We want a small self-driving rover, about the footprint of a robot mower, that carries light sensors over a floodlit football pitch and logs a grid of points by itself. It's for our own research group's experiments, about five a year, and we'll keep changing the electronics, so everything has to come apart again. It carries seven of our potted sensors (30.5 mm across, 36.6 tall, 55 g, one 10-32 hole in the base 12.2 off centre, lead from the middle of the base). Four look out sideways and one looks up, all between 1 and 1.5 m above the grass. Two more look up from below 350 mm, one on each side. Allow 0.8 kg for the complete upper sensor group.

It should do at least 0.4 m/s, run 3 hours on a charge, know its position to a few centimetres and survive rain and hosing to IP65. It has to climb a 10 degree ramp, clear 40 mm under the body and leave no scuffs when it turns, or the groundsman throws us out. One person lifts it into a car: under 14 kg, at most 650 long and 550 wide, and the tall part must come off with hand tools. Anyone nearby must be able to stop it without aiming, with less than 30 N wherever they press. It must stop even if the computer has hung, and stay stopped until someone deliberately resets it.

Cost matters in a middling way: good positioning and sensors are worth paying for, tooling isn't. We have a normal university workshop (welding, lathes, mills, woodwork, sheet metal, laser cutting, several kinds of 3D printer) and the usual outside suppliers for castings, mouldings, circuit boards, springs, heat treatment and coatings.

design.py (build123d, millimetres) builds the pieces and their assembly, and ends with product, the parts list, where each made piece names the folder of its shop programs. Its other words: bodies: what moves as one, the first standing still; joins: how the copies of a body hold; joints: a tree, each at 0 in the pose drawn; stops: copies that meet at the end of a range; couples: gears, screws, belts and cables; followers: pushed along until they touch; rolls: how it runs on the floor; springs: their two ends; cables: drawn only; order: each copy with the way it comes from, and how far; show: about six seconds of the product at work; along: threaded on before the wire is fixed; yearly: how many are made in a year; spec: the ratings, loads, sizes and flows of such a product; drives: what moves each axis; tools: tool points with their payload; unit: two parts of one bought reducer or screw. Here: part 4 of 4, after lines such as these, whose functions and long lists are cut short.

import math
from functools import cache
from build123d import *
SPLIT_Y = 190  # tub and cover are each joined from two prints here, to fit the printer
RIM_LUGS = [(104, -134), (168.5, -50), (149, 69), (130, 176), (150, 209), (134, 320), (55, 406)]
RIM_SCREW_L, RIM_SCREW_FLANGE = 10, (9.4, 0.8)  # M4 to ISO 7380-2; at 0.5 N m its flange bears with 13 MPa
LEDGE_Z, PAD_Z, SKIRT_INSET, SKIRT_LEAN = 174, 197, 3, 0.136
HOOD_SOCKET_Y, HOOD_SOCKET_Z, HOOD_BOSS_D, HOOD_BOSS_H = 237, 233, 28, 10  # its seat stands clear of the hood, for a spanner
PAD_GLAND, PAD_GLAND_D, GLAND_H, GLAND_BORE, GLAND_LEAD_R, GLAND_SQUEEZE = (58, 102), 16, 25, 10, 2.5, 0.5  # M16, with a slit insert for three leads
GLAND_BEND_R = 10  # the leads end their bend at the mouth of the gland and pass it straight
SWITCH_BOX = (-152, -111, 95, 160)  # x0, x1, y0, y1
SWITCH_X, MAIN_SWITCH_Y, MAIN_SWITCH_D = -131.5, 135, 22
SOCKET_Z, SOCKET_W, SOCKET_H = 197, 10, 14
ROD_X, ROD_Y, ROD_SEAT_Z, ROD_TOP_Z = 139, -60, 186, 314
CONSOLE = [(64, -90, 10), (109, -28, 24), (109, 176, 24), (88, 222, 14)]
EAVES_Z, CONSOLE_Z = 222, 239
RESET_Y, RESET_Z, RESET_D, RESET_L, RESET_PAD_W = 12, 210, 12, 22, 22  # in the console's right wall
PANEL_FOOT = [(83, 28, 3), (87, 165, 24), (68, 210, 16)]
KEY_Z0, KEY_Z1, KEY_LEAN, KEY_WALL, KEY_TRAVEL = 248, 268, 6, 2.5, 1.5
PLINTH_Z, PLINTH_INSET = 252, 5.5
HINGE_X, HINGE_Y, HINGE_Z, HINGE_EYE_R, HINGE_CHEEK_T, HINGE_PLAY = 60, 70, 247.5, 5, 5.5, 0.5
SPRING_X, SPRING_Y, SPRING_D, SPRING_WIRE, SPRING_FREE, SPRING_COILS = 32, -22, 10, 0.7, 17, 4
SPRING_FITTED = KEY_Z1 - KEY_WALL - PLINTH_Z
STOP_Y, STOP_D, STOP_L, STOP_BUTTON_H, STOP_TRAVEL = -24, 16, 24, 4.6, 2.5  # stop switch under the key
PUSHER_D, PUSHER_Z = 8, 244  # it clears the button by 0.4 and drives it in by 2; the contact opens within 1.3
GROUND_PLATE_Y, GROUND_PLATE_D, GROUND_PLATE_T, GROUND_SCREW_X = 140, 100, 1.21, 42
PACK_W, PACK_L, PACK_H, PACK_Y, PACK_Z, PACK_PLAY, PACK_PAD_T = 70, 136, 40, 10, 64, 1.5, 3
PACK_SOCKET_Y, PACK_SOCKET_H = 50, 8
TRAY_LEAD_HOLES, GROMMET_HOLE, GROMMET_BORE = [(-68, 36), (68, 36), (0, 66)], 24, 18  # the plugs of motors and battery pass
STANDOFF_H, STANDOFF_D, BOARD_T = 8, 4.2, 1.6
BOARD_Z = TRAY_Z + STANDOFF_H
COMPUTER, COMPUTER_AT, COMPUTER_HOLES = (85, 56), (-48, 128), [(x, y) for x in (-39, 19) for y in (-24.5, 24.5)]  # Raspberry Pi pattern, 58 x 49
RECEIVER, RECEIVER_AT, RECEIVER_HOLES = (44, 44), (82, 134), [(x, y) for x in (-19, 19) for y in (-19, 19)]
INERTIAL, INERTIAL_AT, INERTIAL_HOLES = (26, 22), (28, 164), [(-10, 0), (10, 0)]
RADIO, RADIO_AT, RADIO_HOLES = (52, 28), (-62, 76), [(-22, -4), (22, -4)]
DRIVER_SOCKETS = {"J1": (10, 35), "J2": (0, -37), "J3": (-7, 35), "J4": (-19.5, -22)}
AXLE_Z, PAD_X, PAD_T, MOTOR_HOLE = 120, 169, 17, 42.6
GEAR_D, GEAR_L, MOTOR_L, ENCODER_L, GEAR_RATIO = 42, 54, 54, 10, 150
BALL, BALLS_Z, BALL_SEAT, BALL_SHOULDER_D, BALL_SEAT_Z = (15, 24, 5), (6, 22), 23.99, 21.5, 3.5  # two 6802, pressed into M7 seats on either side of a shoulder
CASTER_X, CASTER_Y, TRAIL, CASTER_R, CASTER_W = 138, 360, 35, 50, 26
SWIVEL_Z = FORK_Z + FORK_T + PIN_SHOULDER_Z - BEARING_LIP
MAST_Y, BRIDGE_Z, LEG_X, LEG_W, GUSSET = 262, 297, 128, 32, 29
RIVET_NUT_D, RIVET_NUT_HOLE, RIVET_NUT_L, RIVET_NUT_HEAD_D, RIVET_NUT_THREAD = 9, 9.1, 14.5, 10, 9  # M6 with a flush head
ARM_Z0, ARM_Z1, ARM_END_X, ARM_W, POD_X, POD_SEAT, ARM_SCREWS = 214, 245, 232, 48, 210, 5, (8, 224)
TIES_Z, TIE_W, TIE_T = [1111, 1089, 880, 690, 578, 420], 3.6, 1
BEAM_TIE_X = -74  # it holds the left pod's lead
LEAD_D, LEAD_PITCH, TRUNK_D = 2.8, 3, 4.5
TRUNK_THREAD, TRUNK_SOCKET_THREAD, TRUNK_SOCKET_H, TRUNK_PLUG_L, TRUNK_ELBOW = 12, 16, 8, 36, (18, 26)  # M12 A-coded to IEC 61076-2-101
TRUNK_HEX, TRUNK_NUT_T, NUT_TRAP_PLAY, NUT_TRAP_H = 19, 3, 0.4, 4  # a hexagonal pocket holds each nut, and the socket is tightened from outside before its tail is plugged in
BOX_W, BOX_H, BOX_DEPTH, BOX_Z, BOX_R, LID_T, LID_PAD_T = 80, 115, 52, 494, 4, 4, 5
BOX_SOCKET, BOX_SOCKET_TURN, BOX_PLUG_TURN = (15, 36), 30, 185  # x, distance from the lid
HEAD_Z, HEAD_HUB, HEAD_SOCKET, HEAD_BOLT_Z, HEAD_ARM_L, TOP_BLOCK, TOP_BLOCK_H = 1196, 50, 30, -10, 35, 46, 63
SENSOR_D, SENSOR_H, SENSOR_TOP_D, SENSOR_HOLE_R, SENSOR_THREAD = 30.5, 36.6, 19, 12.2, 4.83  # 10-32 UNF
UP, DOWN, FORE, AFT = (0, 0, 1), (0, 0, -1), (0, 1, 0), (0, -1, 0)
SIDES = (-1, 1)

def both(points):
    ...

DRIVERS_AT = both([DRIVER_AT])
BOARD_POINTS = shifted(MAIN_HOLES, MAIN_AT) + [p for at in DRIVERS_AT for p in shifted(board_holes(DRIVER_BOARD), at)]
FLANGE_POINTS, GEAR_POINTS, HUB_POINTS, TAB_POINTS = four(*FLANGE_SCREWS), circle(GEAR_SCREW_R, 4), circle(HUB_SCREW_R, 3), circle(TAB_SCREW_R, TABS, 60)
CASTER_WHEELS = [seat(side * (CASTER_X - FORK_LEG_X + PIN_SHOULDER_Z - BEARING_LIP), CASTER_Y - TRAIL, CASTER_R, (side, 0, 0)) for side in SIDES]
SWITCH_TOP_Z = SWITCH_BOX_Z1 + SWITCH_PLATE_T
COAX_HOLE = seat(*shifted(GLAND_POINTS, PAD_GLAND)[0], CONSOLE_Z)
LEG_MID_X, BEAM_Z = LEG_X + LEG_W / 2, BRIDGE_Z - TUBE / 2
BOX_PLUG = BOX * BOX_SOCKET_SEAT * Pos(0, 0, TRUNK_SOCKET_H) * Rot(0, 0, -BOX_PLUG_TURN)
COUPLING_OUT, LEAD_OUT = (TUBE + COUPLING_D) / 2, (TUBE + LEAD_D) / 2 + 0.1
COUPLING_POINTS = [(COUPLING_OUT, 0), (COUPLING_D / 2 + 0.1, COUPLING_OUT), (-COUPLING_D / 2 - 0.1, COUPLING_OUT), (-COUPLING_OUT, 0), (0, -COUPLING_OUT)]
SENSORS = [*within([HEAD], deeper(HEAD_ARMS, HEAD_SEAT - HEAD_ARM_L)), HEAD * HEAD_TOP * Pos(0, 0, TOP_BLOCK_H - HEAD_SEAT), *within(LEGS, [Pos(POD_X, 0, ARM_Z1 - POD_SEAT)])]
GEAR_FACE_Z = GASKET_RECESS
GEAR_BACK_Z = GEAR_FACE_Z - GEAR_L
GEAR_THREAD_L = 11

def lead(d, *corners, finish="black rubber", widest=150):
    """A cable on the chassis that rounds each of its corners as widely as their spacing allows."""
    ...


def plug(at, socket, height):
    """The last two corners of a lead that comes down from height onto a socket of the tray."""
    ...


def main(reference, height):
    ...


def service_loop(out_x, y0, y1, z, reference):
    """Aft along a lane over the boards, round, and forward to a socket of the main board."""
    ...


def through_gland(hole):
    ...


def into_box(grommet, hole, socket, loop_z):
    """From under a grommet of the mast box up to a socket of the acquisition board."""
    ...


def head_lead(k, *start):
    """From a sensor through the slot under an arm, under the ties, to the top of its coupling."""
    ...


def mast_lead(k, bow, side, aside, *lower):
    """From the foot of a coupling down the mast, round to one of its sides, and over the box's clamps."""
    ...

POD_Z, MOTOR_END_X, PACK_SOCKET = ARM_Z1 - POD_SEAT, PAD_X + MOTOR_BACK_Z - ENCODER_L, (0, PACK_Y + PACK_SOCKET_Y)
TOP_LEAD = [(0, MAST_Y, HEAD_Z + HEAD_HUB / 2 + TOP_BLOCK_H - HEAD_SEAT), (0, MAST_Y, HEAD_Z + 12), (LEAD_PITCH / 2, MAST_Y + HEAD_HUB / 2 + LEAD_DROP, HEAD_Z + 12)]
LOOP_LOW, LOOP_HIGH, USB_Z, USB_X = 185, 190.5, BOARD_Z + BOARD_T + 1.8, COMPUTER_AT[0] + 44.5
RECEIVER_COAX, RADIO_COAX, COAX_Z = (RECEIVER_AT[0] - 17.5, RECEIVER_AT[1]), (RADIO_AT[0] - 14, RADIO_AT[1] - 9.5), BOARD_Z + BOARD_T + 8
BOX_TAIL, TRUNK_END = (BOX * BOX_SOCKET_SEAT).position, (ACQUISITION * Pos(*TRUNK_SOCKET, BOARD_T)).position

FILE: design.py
# Rails: battery 25.2 V (29.4 full), 10 A fuse -> main switch -> 5 V 5 A converter (computer, receiver, radio) -> 3.3 V 0.8 A (controller, inertial unit).
# The 5 V for the mast passes a 0.5 A resettable fuse, and that for the Hall encoders one of 0.2 A; both stay on through a stop.
# The leads of reset button and stop switch carry 25 mA; each of their two feeds, battery and motor rail, passes a 0.1 A resettable fuse.
# Motor rail: 7 A peak, through a soft-start transistor and the stop relay K1 in series. The stop switch lies in the feed of both, and of the drivers' enable line, and the controller reads it.
# The relay holds itself while the controller permits; only the reset button pulls it in again. When it drops (stop key, tilt, lost link), it lays a resistor across the rail, which brakes both wheels.
# Each motor: driver board (six 60 V transistors, limited to 3.5 A) by a three-core lead, its Hall encoder by a five-core lead. All three Hall lines, the current and the fault line go on to the controller, which ramps at 0.3 m/s2.
# Light sensors: 5 V, one lead each to the acquisition board, which talks RS-485 over the trunk; the main board biases the idle bus to 0.25 V, and each board has a suppressor array at its socket. Charge socket: 29.4 V 2 A, fused, straight to the battery.
# Every lead is finished on the bench, pin for pin; the coaxial ones end in MMCX plugs. A plug passes straight through a hole, or its lead is laid into a slot or a slit grommet.
CABLES = [
    # the battery's lead lies in a loop, so that its plug follows the pack out through the hatch
    lead(5, (*PACK_SOCKET, PACK_Z + PACK_H + PACK_SOCKET_H), (*PACK_SOCKET, 129), (36, 96, 129), (0, 132, 129), (-36, 102, 129), (*TRAY_LEAD_HOLES[2], 129), (*TRAY_LEAD_HOLES[2], 183), *main("J1", 183), finish="red plastic"),
    *(lead(4, *main(socket, 176)[::-1], *plug(at, DRIVER_SOCKETS["J1"], 176), finish="red plastic") for socket, at in zip(("J6", "J7"), DRIVERS_AT)),
    *(lead(4.5, *main(socket, 171)[::-1], *plug(at, DRIVER_SOCKETS["J2"], 171), finish="grey plastic") for socket, at in zip(("J8", "J9"), DRIVERS_AT)),
    *(lead(d, (side * MOTOR_END_X, y, z), (side * 28, y, z), (side * 28, hole[1] + dy, z), (hole[0] + dx, hole[1] + dy, z), (hole[0] + dx, hole[1] + dy, top), *plug(at, DRIVER_SOCKETS[socket], top), finish=finish)
      for side, at, hole in zip(SIDES, DRIVERS_AT, TRAY_LEAD_HOLES) for d, y, z, dx, dy, top, socket, finish in ((4, -5, 124, 0, 3.5, 178, "J3", "blue plastic"), (3.5, 5, 129, 0, -3.5, 170, "J4", "yellow plastic"))),
    lead(4, *((COMPUTER_AT[0] - 25, COMPUTER_AT[1] + 24.5, z) for z in (BOARD_Z + BOARD_T + 8.5, 177)), *main("J10", 177), finish="grey plastic"),
    lead(3, *((INERTIAL_AT[0], INERTIAL_AT[1] - 8, z) for z in (BOARD_Z + BOARD_T + 6, 174)), *main("J12", 174), finish="blue plastic"),
    # each USB lead starts straight for the length of its plug: 35 at the computer, 25 at receiver and radio
    lead(3.5, *((x, COMPUTER_AT[1] - 1, USB_Z + 3) for x in (USB_X, 54)), (54, 74, USB_Z), *((RECEIVER_AT[0], y, USB_Z) for y in (74, RECEIVER_AT[1] - 22)), finish="grey plastic"),
    lead(3.5, *((x, COMPUTER_AT[1] - 19, USB_Z + 3) for x in (USB_X, 45)), *((x, RADIO_AT[1] + 7.5, USB_Z) for x in (45, RADIO_AT[0] + 26)), finish="white plastic"),
    # the seven leads of the cover lie in loops over the boards: it lifts by 250 and more, and stands beside the tub while they are plugged
    lead(4, *((SWITCH_X, MAIN_SWITCH_Y, z) for z in (SWITCH_TOP_Z - 26, 170)), (-98, MAIN_SWITCH_Y, 170), (-96, 104, 176), *service_loop(-80, 76, -66, LOOP_LOW, "J2"), finish="red plastic"),
    lead(3, *((SWITCH_X, y, SOCKET_Z) for y in (SWITCH_BOX[2] + 8, 115)), (SWITCH_X, 115, 166), (-106, 115, 166), (-104, 84, 172), *service_loop(-88, 40, -56, LOOP_HIGH, "J3"), finish="red plastic"),
    lead(LEAD_D, *((0, STOP_Y, z) for z in (CONSOLE_Z - STOP_L, PAD_Z + 6)), (30, 62, PAD_Z + GLAND_H + GLAND_BEND_R), *through_gland(1), (56, 78, 179), *service_loop(74, 48, -70, LOOP_LOW, "J4"), finish="white plastic", widest=GLAND_BEND_R),
    lead(LEAD_D, *((x, RESET_Y, RESET_Z) for x in (CONSOLE[1][0] - RESET_L, 68)), (64, 66, PAD_Z + GLAND_H + GLAND_BEND_R), *through_gland(2), (66, 78, 174), *service_loop(66, 24, -62, LOOP_LOW, "J5"), finish="yellow plastic", widest=GLAND_BEND_R),
    lead(LEAD_D, *((x, GROUND_PLATE_Y, CONSOLE_Z + 7) for x in (20, 44)), COAX_HOLE.position + (0, 0, 12), through_gland(0)[1], (80, 98, 179), (82, 56, LOOP_HIGH), (82, -26, LOOP_HIGH), (100, -26, LOOP_HIGH), (100, RECEIVER_AT[1], LOOP_HIGH - 6),
         (*RECEIVER_COAX, LOOP_HIGH - 8), (*RECEIVER_COAX, COAX_Z), widest=9),
    lead(LEAD_D, *((ROD_X, ROD_Y, z) for z in (ROD_SEAT_Z - 8, 160)), (104, -84, 168), (70, -80, 178), (-98, -78, 177), (-98, 30, 177), (*RADIO_COAX, 177), (*RADIO_COAX, COAX_Z), widest=30),
    lead(3.5, *((0, HOOD_SOCKET_Y, z) for z in (HOOD_SOCKET_Z - 10, 162)), (6, 174, 162), *service_loop(8, 140, -54, LOOP_HIGH, "J11"), widest=30),
    # the trunk unplugs at both ends, so that mast and bridge come off
    lead(TRUNK_D, *((0, HOOD_SOCKET_Y, HOOD_SOCKET_Z + TRUNK_SOCKET_H + z) for z in (TRUNK_PLUG_L, TRUNK_PLUG_L + 10)), (-22, 234, 308), (-42, 230, 342), (-26, 220, 382),
         *((BOX_PLUG * Pos(TRUNK_ELBOW[1] + run, 0, TRUNK_ELBOW[0])).position for run in (17, 0))),
    lead(3.5, *(BOX_TAIL + (0, 0, z) for z in (10, 17)), BOX_TAIL + (0, 13, 38), (TRUNK_END.X, BOX_TAIL.Y + 14, BOX_Z - 4), (TRUNK_END.X, BOX_TAIL.Y + 14, TRUNK_END.Z), TRUNK_END),
    *(head_lead(k) for k in (0, 2, 3, 4)), head_lead(1, *TOP_LEAD),
    mast_lead(0, [], 1, 0, *into_box(1, 2, 2, 396)),
    mast_lead(1, [(14, 26, 650), (25, 13, 624)], 1, LEAD_PITCH, (20, MAST_Y - 22, 389), *into_box(1, 0, 5, 389)),
    mast_lead(4, [(14, -26, 650), (25, -13, 624)], 1, -LEAD_PITCH, *into_box(1, 3, 0, 402)),
    mast_lead(3, [(-36, -4, 630)], -1, -LEAD_PITCH / 2, *into_box(0, 1, 4, 402)),
    mast_lead(2, [(-16, 26, 650), (-27, 12, 624)], -1, LEAD_PITCH / 2, (-20, MAST_Y - 21, 395), *into_box(0, 2, 6, 395)),
    lead(LEAD_D, (-POD_X, MAST_Y, POD_Z), (-POD_X, MAST_Y, 204), (-176, 286, 196), (-112, 290, 198), (-78, 284, 224), (-48, 276, 240), (-48, 250, 266), (-62, 240, 244), (-92, 240, 236), (-116, 240, 256),
         *((x, MAST_Y - LEAD_OUT, BEAM_Z) for x in (-104, BEAM_TIE_X, -44)), (-50, 238, 325), (-32, 234, 364), *into_box(0, 3, 3, 388)),
    lead(LEAD_D, (POD_X, MAST_Y, POD_Z), (POD_X, MAST_Y, 200), (170, 236, 200), (144, 241, 240), (144, 241, 290), (110, 242, 306), (78, 242, 296), (64, 238, 266), (10, 225, 263), (-14, 224, 282), (-30, 223, 312), (-30, 226, 340), (-12, 231, 364),
         *into_box(1, 1, 1, 380)),
]


# ---------------------------------------------------------------- product

def made(name, material, finish):
    return {name: {"folder": name.lower().replace(" ", "_"), "material": material, "finish": finish}}


def bought(spec, *names, **more):
    return {name: {"bought": spec, **more} for name in names}


def thread(male, d, pitch, z0, z1, x=0, y=0):
    return {"male": male, "d": d, "pitch": pitch, "from": [x, y, z0], "to": [x, y, z1]}


def n(name, first, last=None):
    """The copies of a piece from first to last."""
    return [f"{name}-{k}" for k in range(first, (last or first) + 1)]


def share(name, k, each):
    """The k-th lot of a piece's copies."""
    return n(name, (k - 1) * each + 1, k * each)


def put(names, way=None, travel=40, **more):
    return {"put": names, **({"from": list(way), "travel": travel} if way else {}), **more}


def group(name, *steps):
    return {"group": name, "steps": list(steps)}


def way_of(place, local=UP):
    return [round(v, 4) for v in (place * Pos(local)).position - place.position]


GREY, DARK, BLACK, PALE, ORANGE = "#55564f plastic", "#34352f plastic", "#161616 plastic", "#e2e0d6 plastic", "#f2682a plastic"
GREY_PAINT, DARK_PAINT, BOX_PAINT, CONSOLE_PAINT, PANEL_PAINT = "#55564f paint", "#34352f paint", "#262724 paint", "#6b6b64 paint", "#161616 paint"  # it seals the prints that keep the rain out
COATED, STEEL, ALLOY, SHEET = "#1a1a1a paint", "stainless steel 304", "aluminium 6061-T6", "aluminium 5052-H32"
GEARMOTOR = "brushless motor 24 V 30 W 6000 rpm with Hall encoder and planetary gearbox 42 mm 150:1 15 N m, keyed shaft 8 x 25"
MAIN_SWITCH, STOP_SWITCH = "sealed latching push switch 22 mm 36 V 10 A", "sealed push button 16 mm, normally closed, 36 V 2 A"
HANDS = (("left", 1, -1), ("right", 2, 1))


def bearing(name, k):
    return n(f"{name} bearing inner ring", k) + n(f"{name} bearing outer ring", k)


def drive_steps(hand, k, side):
    out, back = (side, 0, 0), (-side, 0, 0)
    return [
        group(f"{hand} axle", put(n("Wheel axle", k)), put(bearing("Wheel", 2 * k), back, 30)),
        group(f"{hand} flange", put(n("Motor flange", k)), put(bearing("Wheel", 2 * k - 1), back, 20), put([f"@{hand} axle"], out), put(n("Axle circlip", k), back, 15), put(n("Lip seal", k), out)),
        group(f"{hand} drive", put([f"{name}-{k}" for name in ("Gear housing", "Gear output", "Motor stator", "Motor rotor", "Hall encoder")]), put([f"@{hand} flange"], out), put(share("Gear screw seal", k, 4), out, 10), put(share("Gear screw", k, 4), out), put(n("Motor gasket", k), back, 130)),
        put(share("Flange insert", k, 4), out, 15), put([f"@{hand} drive"], out, 130), put(share("Flange screw", k, 4), out, 20),
    ]


def caster_steps(hand, k, side):
    out, back = (side, 0, 0), (-side, 0, 0)
    return [
        group(f"{hand} caster wheel", put(n("Caster wheel", k)), put(bearing("Caster", 2 * k + 3), out), put(n("Bearing spacer", k), out), put(bearing("Caster", 2 * k + 4), out)),
        group(f"{hand} caster", put(n(f"{hand.title()} caster fork", 1)), put(n("Caster pin", k), UP, 20), put(n("Caster nut", k), DOWN, 15), put(n("Caster pin", k + 2), out, 20), put(n("Caster nut", k + 2), back, 15),
              put([f"@{hand} caster wheel"], out), put(n("Caster clip", k + 2), way_of(CASTER_WHEELS[k - 1], (-1, 0, 0)), 12), put(n("Caster cover", k), out, 15), put(share("Caster cover screw", k, 3), out, 15)),
        group(f"{hand} swivel", put(n("Swivel housing", k)), put(bearing("Caster", 2 * k - 1), DOWN, 15), put(bearing("Caster", 2 * k), UP, 15)),
        put([f"@{hand} swivel"], DOWN, 30), put([f"@{hand} caster"], DOWN, 50), put(n("Caster clip", k), (-1, 0, 0), 12), put(n("Swivel cap", k), UP), put(share("Swivel screw", k, 3), UP),
    ]


def wheel_steps(hand, k, side):
    out, back = (side, 0, 0), (-side, 0, 0)
    return [
        put(n("Wheel hub", k), out, 45), put(n("Wheel washer", k), out, 20), put(n("Wheel nut", k), out, 20),
        group(f"{hand} ring", put(n("Wheel ring", k)), put(n("Wheel tread", 2 * k), back, 20)),
        group(f"{hand} wheel", put(n("Wheel centre", k)), put(n("Wheel tread", 2 * k - 1), back, 20), put([f"@{hand} ring"], out, 10), put(n("Wheel shield", k), back, 10), put(share("Shield screw", k, 3), back)),
        put([f"@{hand} wheel"], out), put(n("Wheel trim", k), out), put(share("Hub washer", k, 3), out, 15), put(share("Hub screw", k, 3), out), put(n("Hub cap", k), out),
    ]


def sensor_steps(name, holder, k):
    way = way_of(SENSORS[k - 1])
    return group(name, put([holder]), put(n("Light sensor", k), way, 15), put(n("Sensor screw", k), [-v for v in way], 60))


def leg_steps(hand, k, side):
    return [
        sensor_steps(f"{hand} pod", f"Side arm-{k}", k + 5),
        group(f"{hand} leg", put(n("Bridge leg", k)), put(share("Tenon insert", k, 2), FORE, 15), put([f"@{hand} pod"], (side, 0, 0), 20), put(share("Side arm screw", k, 2), (-side, 0, 0), 55)),
    ]

ORDER = [
    put(["Rear tub-1"]), put(n("Hatch insert", 1, 6) + n("Strap insert", 1, 2), DOWN, 20), put(n("Tray insert", 1, 6), UP, 15),
    group("front tub", put(["Front tub-1"]), put(n("Tub joint insert", 1, 4) + n("Tub dowel", 1, 2), AFT, 15)), put(["@front tub"], FORE, 30), put(n("Tub joint screw", 1, 4), AFT, 20), put(n("Rim insert", 1, 14), UP, 15),
    group("blank", put(["Floor blank-1"]), put(["Blank O-ring-1"], UP, 10)), put(["@blank"], DOWN, 20), put(n("Blank screw", 1, 4), DOWN, 20),
    put(["Rear plate-1"], AFT, 25), put(n("Rear plate screw", 1, 2), AFT, 35), put(["Vent-1"], AFT, 20),
    group("cradle", put(["Battery cradle-1"]), put(["Battery pad-1"], DOWN, 10)), put(["@cradle"], UP, 60), put(n("Cradle screw", 1, 4), UP, 60),
    *(step for hand in HANDS for step in drive_steps(*hand) + caster_steps(*hand)),
    group("tray", put(["Electronics tray-1"]), put(n("Board standoff", 1, len(BOARD_POINTS)) + n("Module standoff", 1, 12), DOWN, 12), put(n("Grommet", 1, 3), UP, 10),
          put(["Main board-1", *n("Driver board", 1, 2), "Computer-1", "Satellite receiver-1", "Inertial unit-1", "Radio modem-1"], UP, 20), put(n("Board screw", 1, len(BOARD_POINTS)) + n("Module screw", 1, 12), UP, 25)),
    put(["@tray"], UP), put(n("Tray screw", 1, 6), UP, 25),
    put(["Battery-1"], DOWN, 60), put(["Battery strap-1"], DOWN, 20), put(n("Strap screw", 1, 2), DOWN, 25),
    group("hatch", put(["Battery hatch-1"]), put(["Hatch gasket-1"], UP, 10)), put(["@hatch"], DOWN, 15), put(n("Hatch screw", 1, 6), DOWN, 15),
    group("switches", put(["Switch plate-1"]), put(["Main switch-1", "Main switch button-1"], UP, 35), put(["Main switch nut-1"], DOWN, 35)),
    group("antenna", put(["Antenna foot-1"]), put(["Rod antenna-1"], UP, 15), put(["Antenna nut-1"], DOWN, 15)),
    group("key", put(["Stop key-1"]), put(n("Key spring", 1, 2), DOWN, 20)),
    group("panel", put(["Top panel-1"]), put(["@key"], path=[[0, 0, PLINTH_Z - PUSHER_Z + 0.5], [0, PANEL_FOOT[0][1] - HINGE_Y - HINGE_EYE_R - 2, 0], [0, 0, 20]]), put(["Key pin-1"], (1, 0, 0), 28), put(["Key pin-2"], (-1, 0, 0), 28),
          put(n("Key clip", 1, 2), DOWN, 15), put(["Key washer-1"], DOWN, 15), put(["Key screw-1"], DOWN, 25), put(["Panel gasket-1"], DOWN, 10)),
    group("console", put(["Console-1"]), put(["Stop switch-1", "Stop switch button-1"], UP, 30), put(["Stop switch nut-1"], DOWN, 45), put(["Reset button-1"], (1, 0, 0), 30), put(["Reset button nut-1"], (-1, 0, 0), 30),
          put(["Ground plate-1"], UP, 15), put(n("Ground plate screw", 1, 2), UP, 20), put(["Satellite antenna-1"], UP, 10), put(["Coax grommet-1"], UP, 10),
          put(["@panel"], UP, 30), put(n("Panel screw seal", 1, 4), DOWN, 55), put(n("Panel screw", 1, 4), DOWN, 55), put(["Console gasket-1"], DOWN, 10)),
    group("front cover", put(["Front cover-1"]), put(n("Cover joint insert", 1, 4) + n("Cover dowel", 1, 2), AFT, 15), put(n("Backing block", 1, 2), DOWN), put(["Trunk socket nut-1"], DOWN, 90), put(["Trunk socket-1"], UP, 15)),
    # the cover gets all its switches, antennas and leads on the bench; they are plugged into the tray before it is shut
    group("cover", put(["Rear cover-1"]), put(["@front cover"], FORE, 20), put(n("Cover joint screw", 1, 4), AFT, 20), put(n("Console insert", 1, 6), UP, 20),
          put(["Gland-1"], UP, 15), put(["Gland nut-1"], DOWN, 60), put(["Gland insert-1"], UP, 15), put(["Vent-2"], UP, 15), put(["Charge socket-1"], AFT, 15), put(["Switch gasket-1"], UP, 10), put(["@switches"], UP), put(n("Switch plate screw", 1, 4), UP, 25),
          put(["Rear post-1"], UP), put(["@antenna"], UP), put(n("Post screw", 1, 4), UP, 25), put(["@console"], UP, 50), put(n("Console screw", 1, 6), UP, 25)),
    put(["Cord seal-1"], UP, 30), put(["@cover"], UP, 60), put(n("Rim screw", 1) + n("Rim screw", 3, 8) + n("Rim screw", 10, 14), UP, 20),
    # the two rim screws beside the feet of post and antenna are brought in from the side
    *(put(n("Rim screw", k), path=[[0, 0, RIM_SCREW_L + 2], [side * 30, 0, 0]]) for side, k in zip(SIDES, (2, 9))),
    *(step for hand in HANDS for step in wheel_steps(*hand) + leg_steps(*hand)),
    group("bridge", put(["Bridge beam-1"]), put(n("Rivet nut", 1, 2), UP, 20), put(["Mast foot-1"], UP, 10), put(n("Mast foot bolt", 1, 2), UP, 20), put(["@left leg"], (-1, 0, 0), 45), put(["@right leg"], (1, 0, 0), 45), put(n("Tenon screw", 1, 4), FORE, 15)),
    put(["@bridge"], UP, 100), put(n("Foot washer", 1, 4), UP, 10), put(n("Foot bolt", 1, 4), UP, 25), put(["Mast-1"], UP, 70), put(n("Mast screw", 1, 2), FORE, 20),
    put(["Head hub-1"], UP), put(["Head bolt-1"], FORE, 65), put(["Head nut-1"], AFT, 15),
    # the top block goes on first: its lead lies in the hub's channel, and the front arm's slot takes it with the arm's own
    *(step for k, holder in [(5, "Top block-1"), *enumerate(n("Sensor arm", 1, 4), 1)]
      for step in (sensor_steps(f"sensor {k}", holder, k), put([f"@sensor {k}"], way_of(SENSORS[k - 1]), 20), put(share("Head screw", k, 2), way_of(SENSORS[k - 1]), 70))),
    group("lid", put(["Box lid-1"]), put([*n("Clamp insert", 1, 4), "Box pin-1"], FORE, 10), put(["Box gasket-1"], AFT, 10)),
    group("box", put(["Mast box-1"]), put(n("Lid insert", 1, 4), FORE, 10), put(["Trunk socket nut-2"], path=[[0, 0, 9], [-BOX_SOCKET[0], 0, 0], [0, 0, 12], [0, 60, 0]]), put(["Trunk socket-2"], DOWN, 15),
          put(["Acquisition board-1"], FORE, 50), put(n("Acquisition screw", 1, 4), FORE, 60), put(n("Split grommet", 1, 2), FORE, 25), put(["Blanking pin-1"], DOWN, 25),
          put(["@lid"], FORE, 10), put(n("Lid screw seal", 1, 4), FORE, 10), put(n("Lid screw", 1, 4), FORE, 15)),
    put(["@box"], AFT, 20), put(n("Mast clamp", 1, 2), FORE), put(n("Clamp screw", 1, 4), FORE, 15), put(["Hood plug-1"], path=[[0, 0, 40], [0, -80, 0]]), put(["Box plug-1"], DOWN, 10),
    *(put(n("Lead coupling", k), [round(v / COUPLING_OUT) for v in (*point, 0)], 20) for k, point in enumerate(COUPLING_POINTS, 1)), put([*n("Cable tie", 1, len(TIES_Z)), "Coupling tie-1", "Beam tie-1"], in_place="tied"),
]

product = {
    "name": "Field rover with sensor mast",
    "yearly": 5,
    "pieces": {
        **made("Rear tub", "ASA", DARK_PAINT), **made("Front tub", "ASA", DARK_PAINT), **made("Rear cover", "PETG", GREY_PAINT), **made("Front cover", "PETG", GREY_PAINT), **made("Console", "ASA", CONSOLE_PAINT), **made("Console gasket", "foam", "black rubber"),
        **made("Top panel", "PETG", PANEL_PAINT), **made("Stop key", "ASA", ORANGE), **made("Key spring", STEEL, STEEL), **made("Panel gasket", "foam", "black rubber"), **made("Ground plate", SHEET, SHEET),
        **made("Floor blank", "ASA", DARK_PAINT), **made("Rear plate", "ASA", "#22231f plastic"), **made("Rear post", "ASA", DARK), **made("Antenna foot", "ASA", DARK_PAINT), **made("Switch plate", SHEET, COATED), **made("Switch gasket", "foam", "black rubber"),
        **made("Battery cradle", "ASA", BLACK), **made("Battery pad", "foam", "black rubber"), **made("Battery strap", STEEL, STEEL), **made("Battery hatch", "ASA", DARK_PAINT), **made("Hatch gasket", "foam", "black rubber"),
        **made("Electronics tray", SHEET, SHEET), **made("Main board", "FR4", "green plastic"), **made("Driver board", "FR4", "green plastic"), **made("Acquisition board", "FR4", "green plastic"),
        **made("Motor flange", ALLOY, COATED), **made("Motor gasket", "rubber NBR", "black rubber"), **made("Wheel axle", "stainless steel 420", STEEL), **made("Wheel hub", ALLOY, ALLOY), **made("Wheel shield", "ASA", GREY), **made("Wheel centre", "ASA", ORANGE),
        **made("Wheel tread", "rubber EPDM", "black rubber"), **made("Wheel ring", "ASA", DARK), **made("Wheel trim", "ASA", PALE), **made("Hub cap", "ASA", DARK),
        **made("Left caster fork", STEEL, STEEL), **made("Right caster fork", STEEL, STEEL), **made("Caster pin", "stainless steel 420", STEEL), **made("Bearing spacer", ALLOY, ALLOY),
        **made("Swivel housing", ALLOY, COATED), **made("Swivel cap", "ASA", DARK), **made("Caster wheel", "acetal (POM)", DARK), **made("Caster cover", "ASA", "#8f8874 plastic"),
        **made("Bridge beam", "aluminium 6063-T6", COATED), **made("Bridge leg", "ASA", BLACK), **made("Side arm", "ASA", BLACK), **made("Backing block", ALLOY, ALLOY),
        **made("Mast foot", ALLOY, COATED), **made("Mast", "aluminium 6063-T6", COATED), **made("Mast box", "ASA", BOX_PAINT), **made("Box lid", "ASA", BOX_PAINT), **made("Box gasket", "foam", "black rubber"),
        **made("Mast clamp", SHEET, COATED), **made("Head hub", "ASA", BLACK), **made("Sensor arm", "ASA", BLACK), **made("Top block", "ASA", BLACK),

        **bought("INSERT M4x6", "Tub joint insert", "Cover joint insert", "Strap insert", "Hatch insert", "Flange insert", "Tray insert", "Rim insert", "Console insert", "Tenon insert", "Lid insert", "Clamp insert"),
        # Machine screws are bought with a locking patch. Those that bear on a print are tightened to 0.6 N m in M4, at the rim and the console to 0.5.
        **bought("ISO7380 M4x8", "Strap screw", "Tray screw", "Tenon screw", "Clamp screw"), **bought("ISO7380 M4x10", "Lid screw"), **bought("ISO7380 M4x12", "Hatch screw", "Flange screw", "Tub joint screw", "Cover joint screw"),
        **bought("ISO7380 M4x16", "Console screw"), **bought("ISO7380 M4x20", "Hub screw"), **bought("ISO7380 M4x30", "Swivel screw"), **bought("ISO7380 M5x60", "Head bolt"), **bought("ISO7380 M6x12", "Mast screw"), **bought("ISO7380 M6x20", "Foot bolt", "Mast foot bolt"),
        **bought("ISO4762 M4x35", "Gear screw"), **bought("ISO7045 M3x6", "Board screw"), **bought("ISO7045 M2.5x6", "Module screw"),
        **bought("TAPPING 2.9x9.5", "Rear plate screw", "Caster cover screw", "Switch plate screw", "Ground plate screw", "Acquisition screw", finish="blackened steel"),
        **bought("TAPPING 2.9x13", "Head screw", finish="blackened steel"), **bought("TAPPING 3.5x13", "Blank screw", "Cradle screw", "Panel screw", "Key screw"), **bought("TAPPING 3.5x16", "Post screw"),
        **bought("TAPPING 4.2x25", "Shield screw", "Side arm screw"),
        **bought("flanged button head screw M4 x 10", "Rim screw", material=STEEL, threads=[thread(True, 4, 0.7, 0, -RIM_SCREW_L)]),
        **bought("socket cap screw 10-32 UNF x 3/8", "Sensor screw", material=STEEL, threads=[thread(True, SENSOR_THREAD, 0.794, 0, -9.5)]),
        **bought("ISO7040 M8", "Wheel nut", "Caster nut"), **bought("ISO7040 M5", "Head nut"), **bought("ISO4035 M8x1", "Antenna nut"), **bought("DIN6799 6", "Caster clip"), **bought("DIN6799 3.2", "Key clip"),
        **bought("ISO7089 M8", "Wheel washer"), **bought("ISO7089 M4", "Hub washer"), **bought("ISO 7093 washer M6", "Foot washer", material=STEEL), **bought("ISO 7093 washer M4", "Key washer", material=STEEL),
        **bought("bonded sealing washer M4", "Gear screw seal", "Lid screw seal", material=STEEL), **bought("bonded sealing washer M3.5", "Panel screw seal", material=STEEL),
        **bought("circlip DIN 471 15 x 1", "Axle circlip", material="spring steel", finish="blackened steel"),
        **bought("rivet nut M6 with flush head", "Rivet nut", material=STEEL, threads=[thread(False, 6, 1, RIVET_NUT_THREAD - RIVET_NUT_L, -RIVET_NUT_L)]), **bought("grooved clevis pin 4 x 25", "Key pin", material=STEEL),
        **bought("ISO2338 4x16", "Tub dowel", "Cover dowel"), **bought("ISO2338 4x10", "Box pin"), **bought("STANDOFF M3x8", "Board standoff"), **bought("STANDOFF M2.5x8", "Module standoff"),
        **bought("sealed stainless ball bearing S608-2RS, 8 x 22 x 7", "Caster bearing inner ring", "Caster bearing outer ring", material="stainless steel 420", grams=6),
        **bought("BEARING 6802", "Wheel bearing inner ring", "Wheel bearing outer ring"), **bought("double-lip rotary shaft seal 17 x 25 x 5", "Lip seal", material="rubber NBR", finish="black rubber"),
        **bought("ORING 56x2", "Blank O-ring"), **bought("closed-cell EPDM sponge cord 5 mm", "Cord seal", material="foam", finish="black rubber"), **bought("rubber grommet 24 x 18", "Grommet", material="rubber EPDM", finish="black rubber"),
        **bought("GLAND M16", "Gland", finish=BLACK), **bought("slit sealing insert for gland M16, 3 x 3 mm", "Gland insert", material="rubber EPDM", finish="black rubber"),
        **bought("slit sealing grommet for an 11 mm hole, 3 mm lead", "Coax grommet", material="rubber EPDM", finish="black rubber"),
        **bought("gland lock nut M16 x 1.5", "Gland nut", material="PA6", finish=BLACK, threads=[thread(False, PAD_GLAND_D, 1.5, 0, 5)]),
        **bought("slit cable entry grommet 21 x 21 x 19, 4 x 3 mm", "Split grommet", material="rubber EPDM", finish="black rubber"), **bought("blanking pin 3 mm", "Blanking pin", material="PA6", finish=BLACK),
        **bought("sealed M12 panel socket, four-pole 4 A, with tail", "Trunk socket", finish=BLACK, grams=18, threads=[thread(True, TRUNK_SOCKET_THREAD, 1.5, 0, -10), thread(False, TRUNK_THREAD, 1, TRUNK_SOCKET_H, 0)]),
        **bought("panel nut M16 x 1.5", "Trunk socket nut", material="brass C360", finish="chrome", threads=[thread(False, TRUNK_SOCKET_THREAD, 1.5, 0, TRUNK_NUT_T)]),
        **bought("sealed M12 plug, four-pole 4 A, straight", "Hood plug", finish=BLACK, grams=12, threads=[thread(True, TRUNK_THREAD, 1, 0, -6)]),
        **bought("sealed M12 plug, four-pole 4 A, angled", "Box plug", finish=BLACK, grams=13, threads=[thread(True, TRUNK_THREAD, 1, 0, -6)]),
        **bought("sealed M8 in-line plug and socket, three-pole 3 A", "Lead coupling", finish=BLACK, grams=10),
        **bought("cable tie 3.6 x 200", "Cable tie", "Coupling tie", "Beam tie", material="PA6", finish=BLACK, flexible=True),
        **bought("membrane vent plug with thread-forming M8 stem", "Vent", material="PA6", finish="#b9b9b0 plastic", threads=[thread(True, 8, -1.25, 0, -8)]),
        **bought(GEARMOTOR, "Gear housing", finish="steel", grams=190, threads=[thread(False, 4, 0.7, GEAR_FACE_Z, GEAR_FACE_Z - GEAR_THREAD_L, *p) for p in GEAR_POINTS]),
        **bought(GEARMOTOR, "Gear output", finish="steel", grams=120),
        **bought(GEARMOTOR, "Motor stator", finish="zinc steel", grams=210), **bought(GEARMOTOR, "Motor rotor", finish="steel", grams=70), **bought(GEARMOTOR, "Hall encoder", finish=BLACK, grams=15),
        **bought("lithium-ion pack 7S2P 25.2 V 5 Ah 126 Wh with protection board and thermistor", "Battery", finish="#2456c8 plastic", grams=760),
        **bought("single-board computer 85 x 56, 5 V 5 W", "Computer", finish="#1f7a3d plastic", grams=50), **bought("RTK satellite receiver board, USB 5 V 0.6 W", "Satellite receiver", finish="#b3261e plastic", grams=15),
        **bought("nine-axis inertial unit board 3.3 V", "Inertial unit", finish="#1d3f8f plastic", grams=4), **bought("radio modem board 915 MHz, USB 5 V 0.5 W", "Radio modem", finish="#1d3f8f plastic", grams=14),
        **bought("active satellite patch antenna 40 x 40, self-adhesive", "Satellite antenna", finish=BLACK, grams=45),
        **bought("sealed bulkhead rod antenna 915 MHz", "Rod antenna", finish="#262724 plastic", grams=30, threads=[thread(True, 8, 1, 0, -8)]),
        **bought("potted illuminance sensor 30.5 x 36.6, 5 V, 0 to 2.5 V for 0 to 5000 lux", "Light sensor", finish=COATED, grams=55, threads=[thread(False, SENSOR_THREAD, 0.794, 0, 8, 0, SENSOR_HOLE_R)]),
        **bought(MAIN_SWITCH, "Main switch", finish=BLACK, grams=22, threads=[thread(True, MAIN_SWITCH_D, 1, 0, -14)]), **bought(MAIN_SWITCH, "Main switch button", finish="#d8322a plastic", grams=3),
        **bought("panel nut M22 x 1", "Main switch nut", material="brass C360", finish="chrome", threads=[thread(False, MAIN_SWITCH_D, 1, 0, 3)]),
        **bought("sealed push button 12 mm 36 V 2 A", "Reset button", finish=BLACK, grams=6, threads=[thread(True, RESET_D, 0.75, 0, -12)]),
        **bought("panel nut M12 x 0.75", "Reset button nut", material="brass C360", finish="chrome", threads=[thread(False, RESET_D, 0.75, 0, 2.5)]),
        **bought("sealed two-pole snap-in panel socket 36 V 5 A", "Charge socket", material="PA6", finish="#e8e2bf plastic", grams=4),
        **bought(STOP_SWITCH, "Stop switch", finish=BLACK, grams=10, threads=[thread(True, STOP_D, 1, 0, -14)]), **bought(STOP_SWITCH, "Stop switch button", finish=BLACK, grams=1),
        **bought("panel nut M16 x 1", "Stop switch nut", material="brass C360", finish="chrome", threads=[thread(False, STOP_D, 1, 0, 2.5)]),
    },
    "bodies": {
        "chassis": ["Rear tub-1"],
        **{f"{hand} wheel": [f"{name}-{k}" for name in ("Wheel axle", "Axle circlip", "Gear output", "Wheel hub", "Wheel washer", "Wheel nut", "Wheel shield", "Wheel centre", "Wheel ring", "Wheel trim", "Hub cap")]
           + share("Wheel bearing inner ring", k, 2) + share("Wheel tread", k, 2) + share("Shield screw", k, 3) + share("Hub washer", k, 3) + share("Hub screw", k, 3) for hand, k, _ in HANDS},
        **{f"{hand} rotor": n("Motor rotor", k) for hand, k, _ in HANDS},
        **{f"{hand} caster": n(f"{hand.title()} caster fork", 1) + [c for j in (k, k + 2) for c in (f"Caster pin-{j}", f"Caster nut-{j}", f"Caster clip-{j}", *share("Caster bearing inner ring", j, 2))] for hand, k, _ in HANDS},
        **{f"{hand} caster wheel": [f"Caster wheel-{k}", f"Caster cover-{k}", f"Bearing spacer-{k}", *share("Caster bearing outer ring", k + 2, 2), *share("Caster cover screw", k, 3)] for hand, k, _ in HANDS},
        "stop key": ["Stop key-1", "Key washer-1", "Key screw-1"],
        "stop button": ["Stop switch button-1"],
    },
    # Glue is a sealant that a blade can cut between the halves of tub and cover and under the antenna foot and the backing blocks, a structural adhesive on the dowels, and an adhesive back on pad, gaskets and antenna.
    "joins": [
        ["Front tub-1", "Rear tub-1", "glue"], ["Front cover-1", "Rear cover-1", "glue"], ["Battery pad-1", "Battery cradle-1", "glue"], ["Satellite antenna-1", "Ground plate-1", "glue"],
        ["Hatch gasket-1", "Battery hatch-1", "glue"], ["Antenna foot-1", "Rear cover-1", "glue"], ["Box pin-1", "Box lid-1", "glue"], ["Charge socket-1", "Rear cover-1", "snap"],
        ["Console gasket-1", "Console-1", "glue"], ["Coax grommet-1", "Console-1", "snap"],
        *([c, "Front tub-1", "press"] for c in n("Tub joint insert", 1, 4)), *([c, "Front cover-1", "press"] for c in n("Cover joint insert", 1, 4)),
        *([c, "Front cover-1", "glue"] for c in n("Backing block", 1, 2) + n("Cover dowel", 1, 2)), *([c, "Front tub-1", "glue"] for c in n("Tub dowel", 1, 2)), *([c, "Bridge beam-1", "crimp"] for c in n("Rivet nut", 1, 2)),
        *([c, "Electronics tray-1", "press"] for c in n("Board standoff", 1, len(BOARD_POINTS)) + n("Module standoff", 1, 12)), *([c, "Electronics tray-1", "snap"] for c in n("Grommet", 1, 3)),
        *([c, "Rear tub-1", "press"] for c in n("Strap insert", 1, 2) + n("Hatch insert", 1, 6) + n("Flange insert", 1, 8) + n("Tray insert", 1, 6)),
        *([f"Rim insert-{k}", "Rear tub-1" if y < SPLIT_Y else "Front tub-1", "press"] for k, (_, y) in enumerate(both(RIM_LUGS), 1)),
        *([c, "Rear cover-1", "press"] for c in n("Console insert", 1, 6)), *([c, "Mast box-1", "press"] for c in n("Lid insert", 1, 4)), *([c, "Box lid-1", "press"] for c in n("Clamp insert", 1, 4)),
        *([c, f"Bridge leg-{k}", "press"] for k in (1, 2) for c in share("Tenon insert", k, 2)),
        *([c, f"Motor flange-{k}", "press"] for k in (1, 2) for c in share("Wheel bearing outer ring", k, 2) + n("Lip seal", k)),
        *([c, f"Wheel axle-{k}", "press"] for k in (1, 2) for c in share("Wheel bearing inner ring", k, 2)), ["Gland insert-1", "Gland-1", "press"], ["Blanking pin-1", "Split grommet-1", "press"],
        *([f"{clip}-{k}", f"{holder}-{k}", "snap"] for k in (1, 2) for clip, holder in (("Hub cap", "Wheel trim"), ("Axle circlip", "Wheel axle"), ("Key clip", "Key pin"))),
        *([c, holder, "press"] for k, holder in enumerate(n("Swivel housing", 1, 2) + n("Caster wheel", 1, 2), 1) for c in share("Caster bearing outer ring", k, 2)),
        *([f"Caster clip-{k}", f"Caster pin-{k}", "snap"] for k in range(1, 5)),
        *([c, "Mast-1", "tie"] for c in [*n("Cable tie", 1, len(TIES_Z)), "Coupling tie-1"]), *(["Coupling tie-1", c, "tie"] for c in n("Lead coupling", 1, len(COUPLING_POINTS))), ["Beam tie-1", "Bridge beam-1", "tie"],
    ],
    "joints": [
        *({"name": f"{hand} {name}", "type": "hinge", "on": "chassis", "moves": f"{hand} {name}", "at": [side * x, 0, AXLE_Z], "axis": [-1, 0, 0]} for hand, _, side in HANDS for name, x in (("wheel", PAD_X + BALLS_Z[1]), ("rotor", PAD_X + GEAR_BACK_Z - 4))),
        *({"name": f"{hand} swivel", "type": "hinge", "on": "chassis", "moves": f"{hand} caster", "at": [side * CASTER_X, CASTER_Y, SWIVEL_Z + CASTER_W / 2], "axis": [0, 0, 1]} for hand, _, side in HANDS),
        *({"name": f"{hand} caster wheel", "type": "hinge", "on": f"{hand} caster", "moves": f"{hand} caster wheel", "at": [side * CASTER_X, CASTER_Y - TRAIL, CASTER_R], "axis": [-1, 0, 0]} for hand, _, side in HANDS),
        {"name": "stop key", "type": "hinge", "on": "chassis", "moves": "stop key", "at": [0, HINGE_Y, HINGE_Z], "axis": [1, 0, 0], "range": [0, KEY_TRAVEL]},
        {"name": "stop button", "type": "slide", "on": "chassis", "moves": "stop button", "at": [0, STOP_Y, CONSOLE_Z], "axis": [0, 0, -1], "range": [0, STOP_TRAVEL]},
    ],
    "stops": [
        {"joint": "stop key", "at": 0, "between": ["Key washer-1", "Top panel-1"]}, {"joint": "stop key", "at": KEY_TRAVEL, "between": ["Stop key-1", "Top panel-1"]},
        *({"joint": "stop button", "at": at, "between": ["Stop switch button-1", "Stop switch-1"]} for at in (0, STOP_TRAVEL)),
    ],
    "followers": [{"joint": "stop button", "between": ["Stop switch button-1", "Stop key-1"], "toward": -1}],
    "springs": [{"copy": f"Key spring-{k}", "from": ["chassis", [side * SPRING_X, SPRING_Y, PLINTH_Z]], "to": ["stop key", [side * SPRING_X, SPRING_Y, PLINTH_Z + SPRING_FITTED]]} for _, k, side in HANDS],
    "couples": [{"follows": f"{hand} rotor", "drive": f"{hand} wheel", "ratio": GEAR_RATIO, "between": [f"Motor rotor-{k}", f"Gear output-{k}"], "unit": True} for hand, k, _ in HANDS],
    # 0.045 N m rated and 0.105 N m at the drivers' 3.5 A, through 150:1 at 70%; 6000 rpm gives 0.5 m/s
    "drives": [{"joint": f"{hand} wheel", "by": [f"Motor stator-{k}", f"Motor rotor-{k}"], "rated": 4.7, "peak": 11, "speed": 240, "brake": False} for hand, k, _ in HANDS],
    "rolls": {"along": [0, 1, 0], "wheels": [wheel for hand, k, _ in HANDS for wheel in ([f"{hand} wheel", *share("Wheel tread", k, 2)], [f"{hand} caster wheel", f"Caster wheel-{k}"])]},
    "tools": [{"on": "Head hub-1", "at": [0, MAST_Y, HEAD_Z], "payload_kg": 0.8}],
    "cables": CABLES,
    "order": ORDER,
    "show": [
        {"move": {"roll": 600}, "seconds": 1.8},
        {"move": {"left swivel": 106, "right swivel": 64}, "seconds": 0.6},
        {"move": {"left wheel": -200, "right wheel": 200, "left caster wheel": 850, "right caster wheel": 850}, "seconds": 1.4},
        {"move": {"left swivel": 0, "right swivel": 0, "roll": 1100}, "seconds": 1.5},
        {"move": {"stop key": KEY_TRAVEL}, "seconds": 0.4},
        {"move": {"stop key": 0}, "seconds": 0.3},
    ],
    "spec": {"size": [478, 553, 1314], "grams": 11400, "volts": 25.2, "watts": 35, "run_hours": 3, "ip": 65},
}
